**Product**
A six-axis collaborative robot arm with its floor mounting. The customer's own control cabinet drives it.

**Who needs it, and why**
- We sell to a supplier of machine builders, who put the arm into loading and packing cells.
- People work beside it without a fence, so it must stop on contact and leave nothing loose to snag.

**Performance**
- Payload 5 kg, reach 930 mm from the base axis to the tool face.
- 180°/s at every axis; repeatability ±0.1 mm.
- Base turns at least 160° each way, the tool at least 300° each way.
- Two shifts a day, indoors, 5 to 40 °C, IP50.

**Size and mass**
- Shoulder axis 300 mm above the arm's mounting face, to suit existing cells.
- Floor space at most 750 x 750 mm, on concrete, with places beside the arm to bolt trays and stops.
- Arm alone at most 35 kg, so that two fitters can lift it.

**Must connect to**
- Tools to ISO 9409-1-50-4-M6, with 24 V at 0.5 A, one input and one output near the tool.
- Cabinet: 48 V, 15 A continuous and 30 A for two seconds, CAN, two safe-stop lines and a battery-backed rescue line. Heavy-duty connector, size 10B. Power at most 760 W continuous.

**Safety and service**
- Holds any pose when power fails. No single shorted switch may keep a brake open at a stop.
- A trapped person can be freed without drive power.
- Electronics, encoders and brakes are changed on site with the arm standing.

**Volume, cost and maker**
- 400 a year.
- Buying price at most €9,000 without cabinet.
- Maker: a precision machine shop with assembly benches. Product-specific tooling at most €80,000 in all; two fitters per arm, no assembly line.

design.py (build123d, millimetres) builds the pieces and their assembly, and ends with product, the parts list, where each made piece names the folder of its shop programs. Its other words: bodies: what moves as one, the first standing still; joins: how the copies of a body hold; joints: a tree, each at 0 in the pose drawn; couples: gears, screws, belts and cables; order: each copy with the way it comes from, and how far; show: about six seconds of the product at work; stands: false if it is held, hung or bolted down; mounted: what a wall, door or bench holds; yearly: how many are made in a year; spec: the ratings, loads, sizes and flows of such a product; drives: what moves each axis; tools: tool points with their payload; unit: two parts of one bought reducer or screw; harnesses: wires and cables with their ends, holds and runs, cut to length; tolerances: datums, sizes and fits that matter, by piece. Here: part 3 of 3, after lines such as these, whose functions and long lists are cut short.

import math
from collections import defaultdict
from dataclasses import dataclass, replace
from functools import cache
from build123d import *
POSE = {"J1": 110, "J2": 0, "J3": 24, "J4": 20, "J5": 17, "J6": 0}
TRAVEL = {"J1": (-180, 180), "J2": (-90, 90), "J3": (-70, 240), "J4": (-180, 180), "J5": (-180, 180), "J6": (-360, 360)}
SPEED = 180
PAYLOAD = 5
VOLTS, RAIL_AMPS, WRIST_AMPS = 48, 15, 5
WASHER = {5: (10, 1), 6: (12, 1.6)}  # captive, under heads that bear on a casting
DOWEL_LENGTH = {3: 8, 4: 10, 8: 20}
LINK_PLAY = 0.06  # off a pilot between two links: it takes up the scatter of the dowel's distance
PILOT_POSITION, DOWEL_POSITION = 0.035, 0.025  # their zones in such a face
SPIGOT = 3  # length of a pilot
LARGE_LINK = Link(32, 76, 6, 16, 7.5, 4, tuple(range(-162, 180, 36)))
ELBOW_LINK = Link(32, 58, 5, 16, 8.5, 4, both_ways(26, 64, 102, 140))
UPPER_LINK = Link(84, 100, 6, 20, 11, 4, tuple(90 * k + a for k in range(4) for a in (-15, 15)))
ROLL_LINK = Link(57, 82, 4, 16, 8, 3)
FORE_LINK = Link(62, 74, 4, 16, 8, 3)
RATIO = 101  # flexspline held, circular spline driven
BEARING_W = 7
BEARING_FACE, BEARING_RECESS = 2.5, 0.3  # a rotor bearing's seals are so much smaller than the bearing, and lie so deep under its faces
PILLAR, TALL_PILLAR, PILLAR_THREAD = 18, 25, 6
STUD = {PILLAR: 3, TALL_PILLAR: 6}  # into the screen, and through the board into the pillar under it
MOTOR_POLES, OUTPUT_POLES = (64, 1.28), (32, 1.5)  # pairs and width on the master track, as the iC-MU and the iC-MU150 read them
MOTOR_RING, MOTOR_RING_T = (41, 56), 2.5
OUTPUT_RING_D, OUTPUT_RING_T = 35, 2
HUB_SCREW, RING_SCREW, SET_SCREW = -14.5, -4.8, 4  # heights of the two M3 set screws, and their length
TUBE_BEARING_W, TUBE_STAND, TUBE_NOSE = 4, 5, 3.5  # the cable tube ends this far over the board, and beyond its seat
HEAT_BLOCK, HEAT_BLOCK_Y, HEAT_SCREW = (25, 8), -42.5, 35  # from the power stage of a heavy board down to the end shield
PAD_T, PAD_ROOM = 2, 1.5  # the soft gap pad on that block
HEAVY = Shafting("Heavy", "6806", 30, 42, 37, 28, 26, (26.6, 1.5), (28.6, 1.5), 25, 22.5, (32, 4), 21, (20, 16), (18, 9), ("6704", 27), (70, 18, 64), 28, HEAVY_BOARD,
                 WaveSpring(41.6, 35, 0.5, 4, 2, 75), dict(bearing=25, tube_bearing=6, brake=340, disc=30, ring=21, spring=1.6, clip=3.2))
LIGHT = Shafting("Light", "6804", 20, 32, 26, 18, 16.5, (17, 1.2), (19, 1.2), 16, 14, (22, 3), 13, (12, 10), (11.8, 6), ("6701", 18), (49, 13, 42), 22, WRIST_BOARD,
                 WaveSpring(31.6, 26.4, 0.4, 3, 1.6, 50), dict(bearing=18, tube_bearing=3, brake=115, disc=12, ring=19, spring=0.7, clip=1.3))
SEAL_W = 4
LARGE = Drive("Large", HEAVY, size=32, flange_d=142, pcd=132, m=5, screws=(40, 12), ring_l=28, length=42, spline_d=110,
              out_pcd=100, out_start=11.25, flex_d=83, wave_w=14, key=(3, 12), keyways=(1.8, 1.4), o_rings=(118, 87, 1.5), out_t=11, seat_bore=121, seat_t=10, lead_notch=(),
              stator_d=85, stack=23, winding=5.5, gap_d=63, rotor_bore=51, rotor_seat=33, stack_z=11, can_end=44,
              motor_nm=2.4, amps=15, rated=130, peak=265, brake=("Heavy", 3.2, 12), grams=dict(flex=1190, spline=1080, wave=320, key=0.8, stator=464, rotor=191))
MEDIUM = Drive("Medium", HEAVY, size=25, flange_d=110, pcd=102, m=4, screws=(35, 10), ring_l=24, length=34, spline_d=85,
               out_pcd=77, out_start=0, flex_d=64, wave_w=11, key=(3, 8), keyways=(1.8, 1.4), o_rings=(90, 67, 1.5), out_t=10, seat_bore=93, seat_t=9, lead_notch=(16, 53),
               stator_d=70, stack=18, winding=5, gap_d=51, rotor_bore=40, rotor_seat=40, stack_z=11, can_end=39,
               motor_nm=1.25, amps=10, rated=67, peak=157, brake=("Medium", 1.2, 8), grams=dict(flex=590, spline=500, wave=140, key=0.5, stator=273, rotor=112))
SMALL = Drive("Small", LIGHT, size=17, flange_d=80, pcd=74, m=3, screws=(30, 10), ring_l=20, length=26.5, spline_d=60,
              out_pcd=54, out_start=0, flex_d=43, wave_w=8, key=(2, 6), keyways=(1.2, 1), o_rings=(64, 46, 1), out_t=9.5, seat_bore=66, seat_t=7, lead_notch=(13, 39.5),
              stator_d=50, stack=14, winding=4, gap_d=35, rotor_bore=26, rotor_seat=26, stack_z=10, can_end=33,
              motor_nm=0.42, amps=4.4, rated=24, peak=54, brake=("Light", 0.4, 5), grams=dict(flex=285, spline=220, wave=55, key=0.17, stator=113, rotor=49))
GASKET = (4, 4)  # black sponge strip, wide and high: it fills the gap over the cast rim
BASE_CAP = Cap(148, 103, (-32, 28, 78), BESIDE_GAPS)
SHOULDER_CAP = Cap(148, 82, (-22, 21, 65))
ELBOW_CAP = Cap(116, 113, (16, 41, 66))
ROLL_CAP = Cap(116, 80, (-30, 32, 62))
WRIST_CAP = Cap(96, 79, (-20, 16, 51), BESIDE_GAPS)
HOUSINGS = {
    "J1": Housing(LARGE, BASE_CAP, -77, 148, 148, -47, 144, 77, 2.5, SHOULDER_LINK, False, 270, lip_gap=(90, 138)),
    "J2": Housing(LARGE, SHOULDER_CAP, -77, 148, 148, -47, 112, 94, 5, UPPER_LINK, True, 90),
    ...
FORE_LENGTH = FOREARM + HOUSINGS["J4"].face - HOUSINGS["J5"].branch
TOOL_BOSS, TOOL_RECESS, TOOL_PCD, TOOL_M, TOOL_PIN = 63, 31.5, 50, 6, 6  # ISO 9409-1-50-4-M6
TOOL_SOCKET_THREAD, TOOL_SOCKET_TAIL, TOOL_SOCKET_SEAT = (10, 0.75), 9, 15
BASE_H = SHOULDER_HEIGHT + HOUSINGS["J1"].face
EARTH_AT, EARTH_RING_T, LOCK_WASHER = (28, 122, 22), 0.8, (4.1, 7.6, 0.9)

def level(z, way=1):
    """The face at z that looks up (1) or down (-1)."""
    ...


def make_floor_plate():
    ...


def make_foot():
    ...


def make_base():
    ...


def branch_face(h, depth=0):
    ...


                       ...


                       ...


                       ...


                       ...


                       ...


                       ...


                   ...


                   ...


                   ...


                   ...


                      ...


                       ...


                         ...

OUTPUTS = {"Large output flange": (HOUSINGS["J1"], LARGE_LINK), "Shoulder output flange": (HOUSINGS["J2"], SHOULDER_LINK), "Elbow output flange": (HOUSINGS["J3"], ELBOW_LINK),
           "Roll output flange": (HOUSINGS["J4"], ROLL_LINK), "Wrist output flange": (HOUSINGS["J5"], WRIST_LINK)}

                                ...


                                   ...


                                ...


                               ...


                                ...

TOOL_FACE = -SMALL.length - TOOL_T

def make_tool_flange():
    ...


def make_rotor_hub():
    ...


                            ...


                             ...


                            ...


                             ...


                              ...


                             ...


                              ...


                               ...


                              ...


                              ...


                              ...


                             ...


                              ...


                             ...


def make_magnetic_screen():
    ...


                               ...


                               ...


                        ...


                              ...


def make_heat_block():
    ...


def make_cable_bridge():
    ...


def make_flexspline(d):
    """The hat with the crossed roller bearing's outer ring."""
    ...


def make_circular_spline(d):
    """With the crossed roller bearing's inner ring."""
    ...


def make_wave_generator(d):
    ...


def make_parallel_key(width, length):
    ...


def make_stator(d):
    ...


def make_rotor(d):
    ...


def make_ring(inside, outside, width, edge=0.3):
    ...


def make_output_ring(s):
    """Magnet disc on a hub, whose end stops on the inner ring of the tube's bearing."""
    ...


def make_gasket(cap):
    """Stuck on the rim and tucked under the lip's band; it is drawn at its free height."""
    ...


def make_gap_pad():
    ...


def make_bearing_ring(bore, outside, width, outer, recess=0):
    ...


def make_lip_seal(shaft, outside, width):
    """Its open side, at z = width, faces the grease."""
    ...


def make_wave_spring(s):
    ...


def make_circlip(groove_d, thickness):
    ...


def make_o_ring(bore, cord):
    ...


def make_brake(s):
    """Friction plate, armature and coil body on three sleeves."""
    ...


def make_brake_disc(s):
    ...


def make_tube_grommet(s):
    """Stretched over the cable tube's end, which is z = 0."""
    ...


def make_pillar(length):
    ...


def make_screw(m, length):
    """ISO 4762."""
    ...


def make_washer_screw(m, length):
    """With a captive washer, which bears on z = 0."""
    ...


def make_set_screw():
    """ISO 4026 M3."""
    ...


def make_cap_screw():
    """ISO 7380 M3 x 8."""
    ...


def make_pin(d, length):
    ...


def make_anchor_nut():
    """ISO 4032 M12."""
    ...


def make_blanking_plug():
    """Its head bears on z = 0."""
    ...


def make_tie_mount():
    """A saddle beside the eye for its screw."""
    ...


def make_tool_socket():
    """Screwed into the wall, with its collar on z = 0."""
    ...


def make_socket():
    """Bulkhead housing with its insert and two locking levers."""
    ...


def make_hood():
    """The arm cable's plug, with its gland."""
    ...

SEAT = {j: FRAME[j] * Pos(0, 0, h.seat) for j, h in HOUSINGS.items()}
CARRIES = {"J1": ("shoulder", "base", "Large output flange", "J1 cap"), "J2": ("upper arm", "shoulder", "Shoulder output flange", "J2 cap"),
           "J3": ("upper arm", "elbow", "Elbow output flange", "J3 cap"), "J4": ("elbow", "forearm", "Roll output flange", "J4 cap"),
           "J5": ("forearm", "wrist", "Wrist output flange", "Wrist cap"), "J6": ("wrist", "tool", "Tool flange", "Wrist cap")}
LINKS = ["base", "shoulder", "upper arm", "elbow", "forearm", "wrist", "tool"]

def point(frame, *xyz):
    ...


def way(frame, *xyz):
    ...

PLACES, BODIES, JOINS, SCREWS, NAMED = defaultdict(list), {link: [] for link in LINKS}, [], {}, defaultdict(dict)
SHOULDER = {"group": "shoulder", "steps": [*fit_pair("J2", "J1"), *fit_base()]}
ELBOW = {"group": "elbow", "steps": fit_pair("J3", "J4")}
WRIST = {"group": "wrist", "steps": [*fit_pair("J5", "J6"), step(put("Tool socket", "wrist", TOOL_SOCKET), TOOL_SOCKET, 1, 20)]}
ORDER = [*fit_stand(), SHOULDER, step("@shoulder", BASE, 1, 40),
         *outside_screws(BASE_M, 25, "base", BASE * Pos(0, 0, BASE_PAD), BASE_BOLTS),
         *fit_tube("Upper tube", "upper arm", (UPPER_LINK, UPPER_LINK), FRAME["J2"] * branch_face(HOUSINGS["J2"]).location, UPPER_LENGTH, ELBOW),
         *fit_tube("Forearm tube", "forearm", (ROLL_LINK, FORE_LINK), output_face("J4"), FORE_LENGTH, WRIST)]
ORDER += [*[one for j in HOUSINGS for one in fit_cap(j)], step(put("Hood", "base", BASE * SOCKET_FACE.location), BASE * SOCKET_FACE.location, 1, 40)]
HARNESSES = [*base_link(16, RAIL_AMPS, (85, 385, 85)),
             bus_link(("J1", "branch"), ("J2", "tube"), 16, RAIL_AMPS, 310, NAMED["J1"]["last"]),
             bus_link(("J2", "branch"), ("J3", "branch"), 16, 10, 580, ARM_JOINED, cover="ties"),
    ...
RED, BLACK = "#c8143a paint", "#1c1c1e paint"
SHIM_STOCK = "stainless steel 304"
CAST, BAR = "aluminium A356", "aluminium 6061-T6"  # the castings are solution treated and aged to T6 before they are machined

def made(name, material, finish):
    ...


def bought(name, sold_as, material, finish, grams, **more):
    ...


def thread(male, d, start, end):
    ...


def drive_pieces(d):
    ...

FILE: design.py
def shafting_pieces(s):
    bearings = {"bearing": f"sealed ball bearing {s.bearing}-2RS C3, {s.journal} x {s.bearing_d} x {BEARING_W}",
                "tube bearing": f"shielded ball bearing {s.tube_bearing[0]}-ZZ, {s.tube[0]} x {s.tube_bearing[1]} x {TUBE_BEARING_W}"}
    return {**{name: entry for kind, sold_as in bearings.items() for ring, share in (("outer", 0.6), ("inner", 0.4))
               for name, entry in bought(f"{s.name} {kind} {ring} ring", sold_as, "bearing steel", "ground steel", round(share * s.grams[kind.replace(" ", "_")])).items()},
            **made(f"{s.name} encoder hub", BAR, "aluminium"), **made(s.board.name, "FR4", "green"), **made(f"{s.name} setting shim", SHIM_STOCK, "stainless steel"),
            **bought(f"{s.name} shaft seal", f"rotary shaft seal {s.journal} x {s.seal_d} x {SEAL_W}, nbr", "rubber NBR", "black rubber", 2),
            **bought(f"{s.name} nose seal", f"rotary shaft seal {s.nose} x {s.nose_seal[0]} x {s.nose_seal[1]}, nbr", "rubber NBR", "black rubber", 2),
            **bought(f"{s.name} wave spring", f"wave spring washer {s.spring.outside} x {s.spring.inside} x {s.spring.sheet}, free height {s.spring.free}, {s.spring.newtons} N",
                     "spring steel", "blackened steel", s.grams["spring"], flexible=True),
            **bought(f"{s.name} circlip", f"shaft circlip DIN 471 {s.drive_d} x {s.groove[1]}", "spring steel", "blackened steel", 2, flexible=True),
            **bought(f"{s.name} bearing circlip", f"shaft circlip DIN 471 {s.journal} x {s.journal_groove[1]}", "spring steel", "blackened steel", s.grams["clip"], flexible=True),
            **bought(f"{s.name} tube grommet", f"rubber end grommet for tube {s.tube_end[0]:.0f}", "rubber NBR", "black rubber", 0.5),
            **bought(f"{s.name} output encoder ring", f"magnetic nonius encoder ring {OUTPUT_RING_D} on a hub, bore {s.tube[0]}, {OUTPUT_POLES[0]} pairs of poles {OUTPUT_POLES[1]} wide",
                     "stainless steel 430", "dark grey steel", s.grams["ring"], threads=[thread(False, 3, (-s.tube[0] / 2 - SET_SCREW, 0, RING_SCREW), (-s.tube[0] / 2, 0, RING_SCREW))])}


ANCHOR_STAND = 29  # the anchors are drawn above the floor only
BRIGHT_SCREWS = [(link.m, link.length) for link in (UPPER_LINK, FORE_LINK)]  # those that stand in the open
CONNECTOR = "heavy-duty connector set 10B, 10 poles and earth, 16 A"
PIECES = {**made("Floor plate", "mild steel S235", "#333132 paint"), **made("Foot", "mild steel S235", "#333132 paint"), **made("Base", CAST, BLACK),
          **made("Upper tube", BAR, RED), **made("Forearm tube", BAR, RED), **made("Tool flange", BAR, "#55565a anodised aluminium"),
          **made("Rotor hub", BAR, "aluminium"), **made("Magnetic screen", "steel DC01", "zinc steel"),
          **made("Cable bridge", "acetal (POM)", "white plastic"), **made("Heat block", BAR, "aluminium"),
          **bought("Socket", CONNECTOR, "aluminium A380", BLACK, 150), **bought("Hood", CONNECTOR, "aluminium A380", BLACK, 190),
          **bought("Anchor", "wedge anchor M12", "steel", "zinc steel", 25, threads=[thread(True, 12, (0, 0, 0), (0, 0, ANCHOR_STAND))]),
          **bought("Motor encoder ring", f"magnetic nonius encoder ring {MOTOR_RING[1]}, bore {MOTOR_RING[0]}, {MOTOR_POLES[0]} pairs of poles {MOTOR_POLES[1]} wide", "stainless steel 430", "dark grey steel", 18),
          **bought("Gap pad", f"soft thermal gap pad {HEAT_BLOCK[0]} x {HEAT_BLOCK[1]} x {PAD_T}, 5 W/mK, self-adhesive", "silicone", "grey rubber", 0.6),
          **bought("Tool socket", "circular connector M8 A, 4 pins, screw-in, with leads, 30 V, 3 A", "brass, nickel plated", "nickel", 6,
                   threads=[thread(True, TOOL_SOCKET_THREAD[0], (0, 0, 0), (0, 0, -TOOL_SOCKET_TAIL)) | {"pitch": TOOL_SOCKET_THREAD[1]}]),
          **bought("Lock washer", "spring lock washer M4, DIN 127 B, 4.1 x 7.6 x 0.9", "spring steel", "zinc steel", 0.2),
          **bought("Tie mount", "screw-down cable tie mount, M4", "PA6", "white plastic", 1),
          **bought("Blanking plug", "rubber blanking plug 10 with head", "rubber NBR", "#55565a rubber", 1),
          "Anchor washer": {"bought": "ISO7089 M12"}, "Anchor nut": {"bought": "ISO4032 M12"}, "Cap screw": {"bought": "ISO7380 M3x8", "finish": "blackened steel"},
          "Set screw": {"bought": f"ISO4026 M3x{SET_SCREW}", "finish": "blackened steel"},
          **{name: {"bought": f"ISO4762 M{m}x{length}", "finish": "zinc steel" if (m, length) in BRIGHT_SCREWS else "blackened steel"} for name, (m, length) in SCREWS.items()},
          **{f"Dowel {d}": {"bought": f"ISO2338 {d}x{length}"} for d, length in DOWEL_LENGTH.items()}}
for entry in (*map(drive_pieces, (LARGE, MEDIUM, SMALL)), *map(shafting_pieces, (HEAVY, LIGHT)), *[made(name, BAR, RED) for name in OUTPUTS],
              *[made(f"{j} housing", CAST, RED) | made(CARRIES[j][3], "ABS", "#1c1c1e plastic") for j in HOUSINGS],
              *[bought(f"{CARRIES[j][3]} gasket", f"self-adhesive closed-cell EPDM foam strip {GASKET[0]} x {GASKET[1]}, cut to length", "foam", "#1c1c1e rubber", 1) for j in HOUSINGS],
              *[bought(f"Washer screw M{k.m}x{k.length}", f"socket screw M{k.m}x{k.length}, class 12.9, with captive hardened washer", "alloy steel", "blackened steel", grams,
                       threads=[thread(True, k.m, (0, 0, 0), (0, 0, WASHER[k.m][1] - k.length))]) for k, grams in ((LARGE_LINK, 7.3), (ELBOW_LINK, 4.4))],
              *[bought(name, f"brass board pillar M3, {length} long, stud {STUD[length]}", "brass", "brass", round(0.22 * length, 1),
                       threads=[thread(True, 3, (0, 0, 0), (0, 0, -STUD[length])), thread(False, 3, (0, 0, length), (0, 0, length - PILLAR_THREAD))])
                for name, length in (("Pillar", PILLAR), ("Tall pillar", TALL_PILLAR))]):
    PIECES.update(entry)


def link_tolerances(*faces):
    """Each face as (link, plane, whether its pilot stands out); the first gives the datums. A dowel hole is reamed in the set-up that bores its pilot, or from a zero probed on it."""
    datums, features = [], []
    for link, face, male in faces:
        pilot = point(face.location, (link.pilot - LINK_PLAY) / 2, 0, SPIGOT / 2) if male else point(face.location, link.pilot / 2, 0, -SPIGOT / 2)
        dowel = point(face.location, link.pcd / 2, 0, -SPIGOT / 2)
        datums += [point(face.location, link.pcd / 2 - link.pin, 0, 0), pilot, dowel]
        features += [{"at": pilot, "position": PILOT_POSITION}, {"at": dowel, "position": DOWEL_POSITION}]
    return {"datums": datums[:3], "features": features}


# The upper tube's pilots have play enough without.
TOLERANCES = {**{name: link_tolerances((link, level(h.drive.face, -1), True)) for name, (h, link) in OUTPUTS.items()},
              **{f"{j} housing": link_tolerances((h.link, branch_face(h), False)) for j, h in HOUSINGS.items() if h.link is not UPPER_LINK},
              "Base": link_tolerances((LARGE_LINK, level(BASE_H), False)),
              "Forearm tube": link_tolerances((ROLL_LINK, level(0, -1), False), (FORE_LINK, level(FORE_LENGTH), True))}


def copies(name, piece):
    return [place * piece for place in PLACES[name]]


if __name__ == "__main__":
    assembly = Compound(children=[
        *copies("Floor plate", make_floor_plate()),  # Floor plate
        *copies("Foot", make_foot()),  # Foot
        *copies("Base", make_base()),  # Base
        *copies("Upper tube", make_upper_tube()),  # Upper tube
        *copies("Forearm tube", make_forearm_tube()),  # Forearm tube
        *copies("Tool flange", make_tool_flange()),  # Tool flange
        *copies("Rotor hub", make_rotor_hub()),  # Rotor hub
        *copies("Magnetic screen", make_magnetic_screen()),  # Magnetic screen
        *copies("Heavy setting shim", make_heavy_setting_shim()),  # Heavy setting shim
        *copies("Light setting shim", make_light_setting_shim()),  # Light setting shim
        *copies("Cable bridge", make_cable_bridge()),  # Cable bridge
        *copies("Drive board", make_drive_board()),  # Drive board
        *copies("Heavy drive board", make_heavy_drive_board()),  # Heavy drive board
        *copies("Heat block", make_heat_block()),  # Heat block
        *copies("Large motor can", make_large_motor_can()),  # Large motor can
        *copies("Large end shield", make_large_end_shield()),  # Large end shield
        *copies("Large rotor shaft", make_large_rotor_shaft()),  # Large rotor shaft
        *copies("Large cable tube", make_large_cable_tube()),  # Large cable tube
        *copies("Medium motor can", make_medium_motor_can()),  # Medium motor can
        *copies("Medium end shield", make_medium_end_shield()),  # Medium end shield
        *copies("Medium rotor shaft", make_medium_rotor_shaft()),  # Medium rotor shaft
        *copies("Medium cable tube", make_medium_cable_tube()),  # Medium cable tube
        *copies("Small motor can", make_small_motor_can()),  # Small motor can
        *copies("Small end shield", make_small_end_shield()),  # Small end shield
        *copies("Small rotor shaft", make_small_rotor_shaft()),  # Small rotor shaft
        *copies("Small cable tube", make_small_cable_tube()),  # Small cable tube
        *copies("Heavy encoder hub", make_heavy_encoder_hub()),  # Heavy encoder hub

        *copies("Light encoder hub", make_light_encoder_hub()),  # Light encoder hub
        *copies("Large output flange", make_large_output_flange()),  # Large output flange
        *copies("Shoulder output flange", make_shoulder_output_flange()),  # Shoulder output flange
        *copies("Elbow output flange", make_elbow_output_flange()),  # Elbow output flange
        *copies("Roll output flange", make_roll_output_flange()),  # Roll output flange
        *copies("Wrist output flange", make_wrist_output_flange()),  # Wrist output flange
        *copies("J1 housing", make_j1_housing()),  # J1 housing
        *copies("J1 cap", make_j1_cap()),  # J1 cap
        *copies("J2 housing", make_j2_housing()),  # J2 housing
        *copies("J2 cap", make_j2_cap()),  # J2 cap
        *copies("J3 housing", make_j3_housing()),  # J3 housing
        *copies("J3 cap", make_j3_cap()),  # J3 cap
        *copies("J4 housing", make_j4_housing()),  # J4 housing
        *copies("J4 cap", make_j4_cap()),  # J4 cap
        *copies("J5 housing", make_j5_housing()),  # J5 housing
        *copies("Wrist cap", make_wrist_cap()),  # Wrist cap
        *copies("J6 housing", make_j6_housing()),  # J6 housing
        *copies("J1 cap gasket", make_gasket(BASE_CAP)),  # J1 cap gasket
        *copies("J2 cap gasket", make_gasket(SHOULDER_CAP)),  # J2 cap gasket
        *copies("J3 cap gasket", make_gasket(ELBOW_CAP)),  # J3 cap gasket
        *copies("J4 cap gasket", make_gasket(ROLL_CAP)),  # J4 cap gasket
        *copies("Wrist cap gasket", make_gasket(WRIST_CAP)),  # Wrist cap gasket
        *copies("Large flexspline", make_flexspline(LARGE)),  # Large flexspline
        *copies("Large circular spline", make_circular_spline(LARGE)),  # Large circular spline
        *copies("Large wave generator", make_wave_generator(LARGE)),  # Large wave generator
        *copies("Large parallel key", make_parallel_key(*LARGE.key)),  # Large parallel key
        *copies("Large stator", make_stator(LARGE)),  # Large stator
        *copies("Large rotor", make_rotor(LARGE)),  # Large rotor
        *copies("Large brim O-ring", make_o_ring(LARGE.o_rings[0], LARGE.o_rings[2])),  # Large brim O-ring
        *copies("Large spline O-ring", make_o_ring(*LARGE.o_rings[1:])),  # Large spline O-ring
        *copies("Medium flexspline", make_flexspline(MEDIUM)),  # Medium flexspline
        *copies("Medium circular spline", make_circular_spline(MEDIUM)),  # Medium circular spline
        *copies("Medium wave generator", make_wave_generator(MEDIUM)),  # Medium wave generator
        *copies("Medium parallel key", make_parallel_key(*MEDIUM.key)),  # Medium parallel key
        *copies("Medium stator", make_stator(MEDIUM)),  # Medium stator
        *copies("Medium rotor", make_rotor(MEDIUM)),  # Medium rotor
        *copies("Medium brim O-ring", make_o_ring(MEDIUM.o_rings[0], MEDIUM.o_rings[2])),  # Medium brim O-ring
        *copies("Medium spline O-ring", make_o_ring(*MEDIUM.o_rings[1:])),  # Medium spline O-ring
        *copies("Small flexspline", make_flexspline(SMALL)),  # Small flexspline
        *copies("Small circular spline", make_circular_spline(SMALL)),  # Small circular spline
        *copies("Small wave generator", make_wave_generator(SMALL)),  # Small wave generator
        *copies("Small parallel key", make_parallel_key(*SMALL.key)),  # Small parallel key
        *copies("Small stator", make_stator(SMALL)),  # Small stator
        *copies("Small rotor", make_rotor(SMALL)),  # Small rotor
        *copies("Small brim O-ring", make_o_ring(SMALL.o_rings[0], SMALL.o_rings[2])),  # Small brim O-ring
        *copies("Small spline O-ring", make_o_ring(*SMALL.o_rings[1:])),  # Small spline O-ring
        *copies("Heavy bearing outer ring", make_bearing_ring(HEAVY.journal, HEAVY.bearing_d, BEARING_W, outer=True, recess=BEARING_RECESS)),  # Heavy bearing outer ring
        *copies("Heavy bearing inner ring", make_bearing_ring(HEAVY.journal, HEAVY.bearing_d, BEARING_W, outer=False)),  # Heavy bearing inner ring
        *copies("Heavy tube bearing outer ring", make_bearing_ring(HEAVY.tube[0], HEAVY.tube_bearing[1], TUBE_BEARING_W, outer=True)),  # Heavy tube bearing outer ring
        *copies("Heavy tube bearing inner ring", make_bearing_ring(HEAVY.tube[0], HEAVY.tube_bearing[1], TUBE_BEARING_W, outer=False)),  # Heavy tube bearing inner ring
        *copies("Heavy brake", make_brake(HEAVY)),  # Heavy brake
        *copies("Heavy brake disc", make_brake_disc(HEAVY)),  # Heavy brake disc
        *copies("Medium brake", make_brake(HEAVY)),  # Medium brake
        *copies("Medium brake disc", make_brake_disc(HEAVY)),  # Medium brake disc
        *copies("Heavy shaft seal", make_lip_seal(HEAVY.journal, HEAVY.seal_d, SEAL_W)),  # Heavy shaft seal
        *copies("Heavy nose seal", make_lip_seal(HEAVY.nose, *HEAVY.nose_seal)),  # Heavy nose seal
        *copies("Heavy wave spring", make_wave_spring(HEAVY)),  # Heavy wave spring
        *copies("Heavy circlip", make_circlip(*HEAVY.groove)),  # Heavy circlip
        *copies("Heavy bearing circlip", make_circlip(*HEAVY.journal_groove)),  # Heavy bearing circlip
        *copies("Heavy tube grommet", make_tube_grommet(HEAVY)),  # Heavy tube grommet
        *copies("Heavy output encoder ring", make_output_ring(HEAVY)),  # Heavy output encoder ring
        *copies("Light bearing outer ring", make_bearing_ring(LIGHT.journal, LIGHT.bearing_d, BEARING_W, outer=True, recess=BEARING_RECESS)),  # Light bearing outer ring
        *copies("Light bearing inner ring", make_bearing_ring(LIGHT.journal, LIGHT.bearing_d, BEARING_W, outer=False)),  # Light bearing inner ring
        *copies("Light tube bearing outer ring", make_bearing_ring(LIGHT.tube[0], LIGHT.tube_bearing[1], TUBE_BEARING_W, outer=True)),  # Light tube bearing outer ring
        *copies("Light tube bearing inner ring", make_bearing_ring(LIGHT.tube[0], LIGHT.tube_bearing[1], TUBE_BEARING_W, outer=False)),  # Light tube bearing inner ring
        *copies("Light brake", make_brake(LIGHT)),  # Light brake
        *copies("Light brake disc", make_brake_disc(LIGHT)),  # Light brake disc
        *copies("Light shaft seal", make_lip_seal(LIGHT.journal, LIGHT.seal_d, SEAL_W)),  # Light shaft seal
        *copies("Light nose seal", make_lip_seal(LIGHT.nose, *LIGHT.nose_seal)),  # Light nose seal
        *copies("Light wave spring", make_wave_spring(LIGHT)),  # Light wave spring
        *copies("Light circlip", make_circlip(*LIGHT.groove)),  # Light circlip
        *copies("Light bearing circlip", make_circlip(*LIGHT.journal_groove)),  # Light bearing circlip
        *copies("Light tube grommet", make_tube_grommet(LIGHT)),  # Light tube grommet
        *copies("Light output encoder ring", make_output_ring(LIGHT)),  # Light output encoder ring
        *copies("Motor encoder ring", make_ring(*MOTOR_RING, MOTOR_RING_T)),  # Motor encoder ring
        *copies("Lock washer", make_ring(*LOCK_WASHER, 0)),  # Lock washer
        *copies("Socket", make_socket()),  # Socket
        *copies("Hood", make_hood()),  # Hood
        *copies("Anchor", make_pin(12, ANCHOR_STAND)),  # Anchor
        *copies("Tie mount", make_tie_mount()),  # Tie mount
        *copies("Blanking plug", make_blanking_plug()),  # Blanking plug
        *copies("Anchor washer", make_ring(13, 24, 2.5, 0)),  # Anchor washer
        *copies("Anchor nut", make_anchor_nut()),  # Anchor nut
        *copies("Cap screw", make_cap_screw()),  # Cap screw
        *copies("Set screw", make_set_screw()),  # Set screw
        *copies("Gap pad", make_gap_pad()),  # Gap pad
        *copies("Tool socket", make_tool_socket()),  # Tool socket
        *copies("Pillar", make_pillar(PILLAR)),  # Pillar
        *copies("Tall pillar", make_pillar(TALL_PILLAR)),  # Tall pillar
        *copies("Dowel 3", make_pin(3, DOWEL_LENGTH[3])),  # Dowel 3
        *copies("Dowel 4", make_pin(4, DOWEL_LENGTH[4])),  # Dowel 4
        *copies("Dowel 8", make_pin(8, DOWEL_LENGTH[8])),  # Dowel 8
        *copies("Screw M3x6", make_screw(3, 6)),  # Screw M3x6
        *copies("Screw M3x8", make_screw(3, 8)),  # Screw M3x8
        *copies("Screw M3x10", make_screw(3, 10)),  # Screw M3x10
        *copies("Screw M3x22", make_screw(3, 22)),  # Screw M3x22
        *copies("Screw M3x28", make_screw(3, 28)),  # Screw M3x28
        *copies("Screw M3x30", make_screw(3, 30)),  # Screw M3x30
        *copies("Screw M3x35", make_screw(3, 35)),  # Screw M3x35
        *copies("Screw M4x8", make_screw(4, 8)),  # Screw M4x8
        *copies("Screw M4x10", make_screw(4, 10)),  # Screw M4x10
        *copies("Screw M4x12", make_screw(4, 12)),  # Screw M4x12
        *copies("Screw M4x16", make_screw(4, 16)),  # Screw M4x16
        *copies("Screw M4x35", make_screw(4, 35)),  # Screw M4x35
        *copies("Screw M5x12", make_screw(5, 12)),  # Screw M5x12
        *copies("Screw M5x40", make_screw(5, 40)),  # Screw M5x40
        *copies("Screw M6x20", make_screw(6, 20)),  # Screw M6x20
        *copies("Screw M8x16", make_screw(8, 16)),  # Screw M8x16
        *copies("Screw M10x25", make_screw(10, 25)),  # Screw M10x25
        *copies("Washer screw M5x16", make_washer_screw(5, 16)),  # Washer screw M5x16
        *copies("Washer screw M6x16", make_washer_screw(6, 16)),  # Washer screw M6x16
    ])

AXIS_SENSE = {"J1": 1, "J2": -1, "J3": 1, "J4": -1, "J5": -1, "J6": -1}  # positive turn, along the housing's z
TOOL_POINT = point(SEAT["J6"], 0, 0, TOOL_FACE)

product = {
    "name": "Six-axis collaborative arm, 5 kg, 930 mm",
    "yearly": 400,
    "pieces": PIECES,
    "bodies": BODIES,
    "joins": JOINS,
    "tolerances": TOLERANCES,
    # The ranges are the controller's, with no hard stops. With J4 at 180 degrees J3 runs through its whole range. At most other rolls,
    # and as drawn, the wrist meets the upper arm in the last 15 degrees of J3's fold; the controller has to refuse those poses.
    "joints": [
        *[{"name": j, "type": "hinge", "on": LINKS[k], "moves": LINKS[k + 1], "at": point(SEAT[j], 0, 0, -HOUSINGS[j].drive.ring_l / 2),
           "axis": way(SEAT[j], 0, 0, AXIS_SENSE[j]), "range": [end - POSE[j] for end in TRAVEL[j]]} for k, j in enumerate(HOUSINGS)],
        *[{"name": f"{j} rotor", "type": "hinge", "on": CARRIES[j][0], "moves": f"{j} rotor", "at": point(SEAT[j], 0, 0, 0),
           "axis": way(SEAT[j], 0, 0, AXIS_SENSE[j])} for j in HOUSINGS]],
    # At J1 and J2 the motor rides on the link that it moves, so its rotor turns the other way.
    "couples": [{"follows": f"{j} rotor", "drive": j, "ratio": -RATIO if j in ("J1", "J2") else RATIO,
                 "between": [NAMED[j]["wave"], NAMED[j]["spline"]], "unit": True} for j in HOUSINGS],
    "drives": [{"joint": j, "by": [NAMED[j]["stator"], NAMED[j]["magnets"]], "rated": h.drive.rated, "peak": h.drive.peak, "speed": SPEED, "brake": True}
               for j, h in HOUSINGS.items()],
    "tools": [{"on": "Tool flange-1", "at": TOOL_POINT, "payload_kg": PAYLOAD}],
    "harnesses": HARNESSES,
    "order": ORDER,
    "stands": False,
    "mounted": [f"{piece}-{k + 1}" for piece in ("Foot", "Anchor") for k in range(len(PLACES[piece]))],
    "show": [{"move": {"J2": 35, "J3": -35, "J4": -20, "J5": -60}, "seconds": 1.3},
             {"move": {"J2": 5, "J3": -5, "J5": -110, "J6": 180}, "seconds": 1.1},
             {"move": {"J1": -110, "J4": 70, "J5": -40, "J6": 360}, "seconds": 1.4},
             {"move": {"J2": 45, "J3": -15, "J4": -20, "J5": -70, "J6": 180}, "seconds": 1.2},
             {"move": {"J1": 0, "J2": 0, "J3": 0, "J4": 0, "J5": 0, "J6": 0}, "seconds": 1.5}],
    "spec": {"grams": 73000, "volts": VOLTS, "watts": 760, "ip": 50, "mates": [["Tool flange-1", f"PCD {TOOL_PCD}"]]},
}
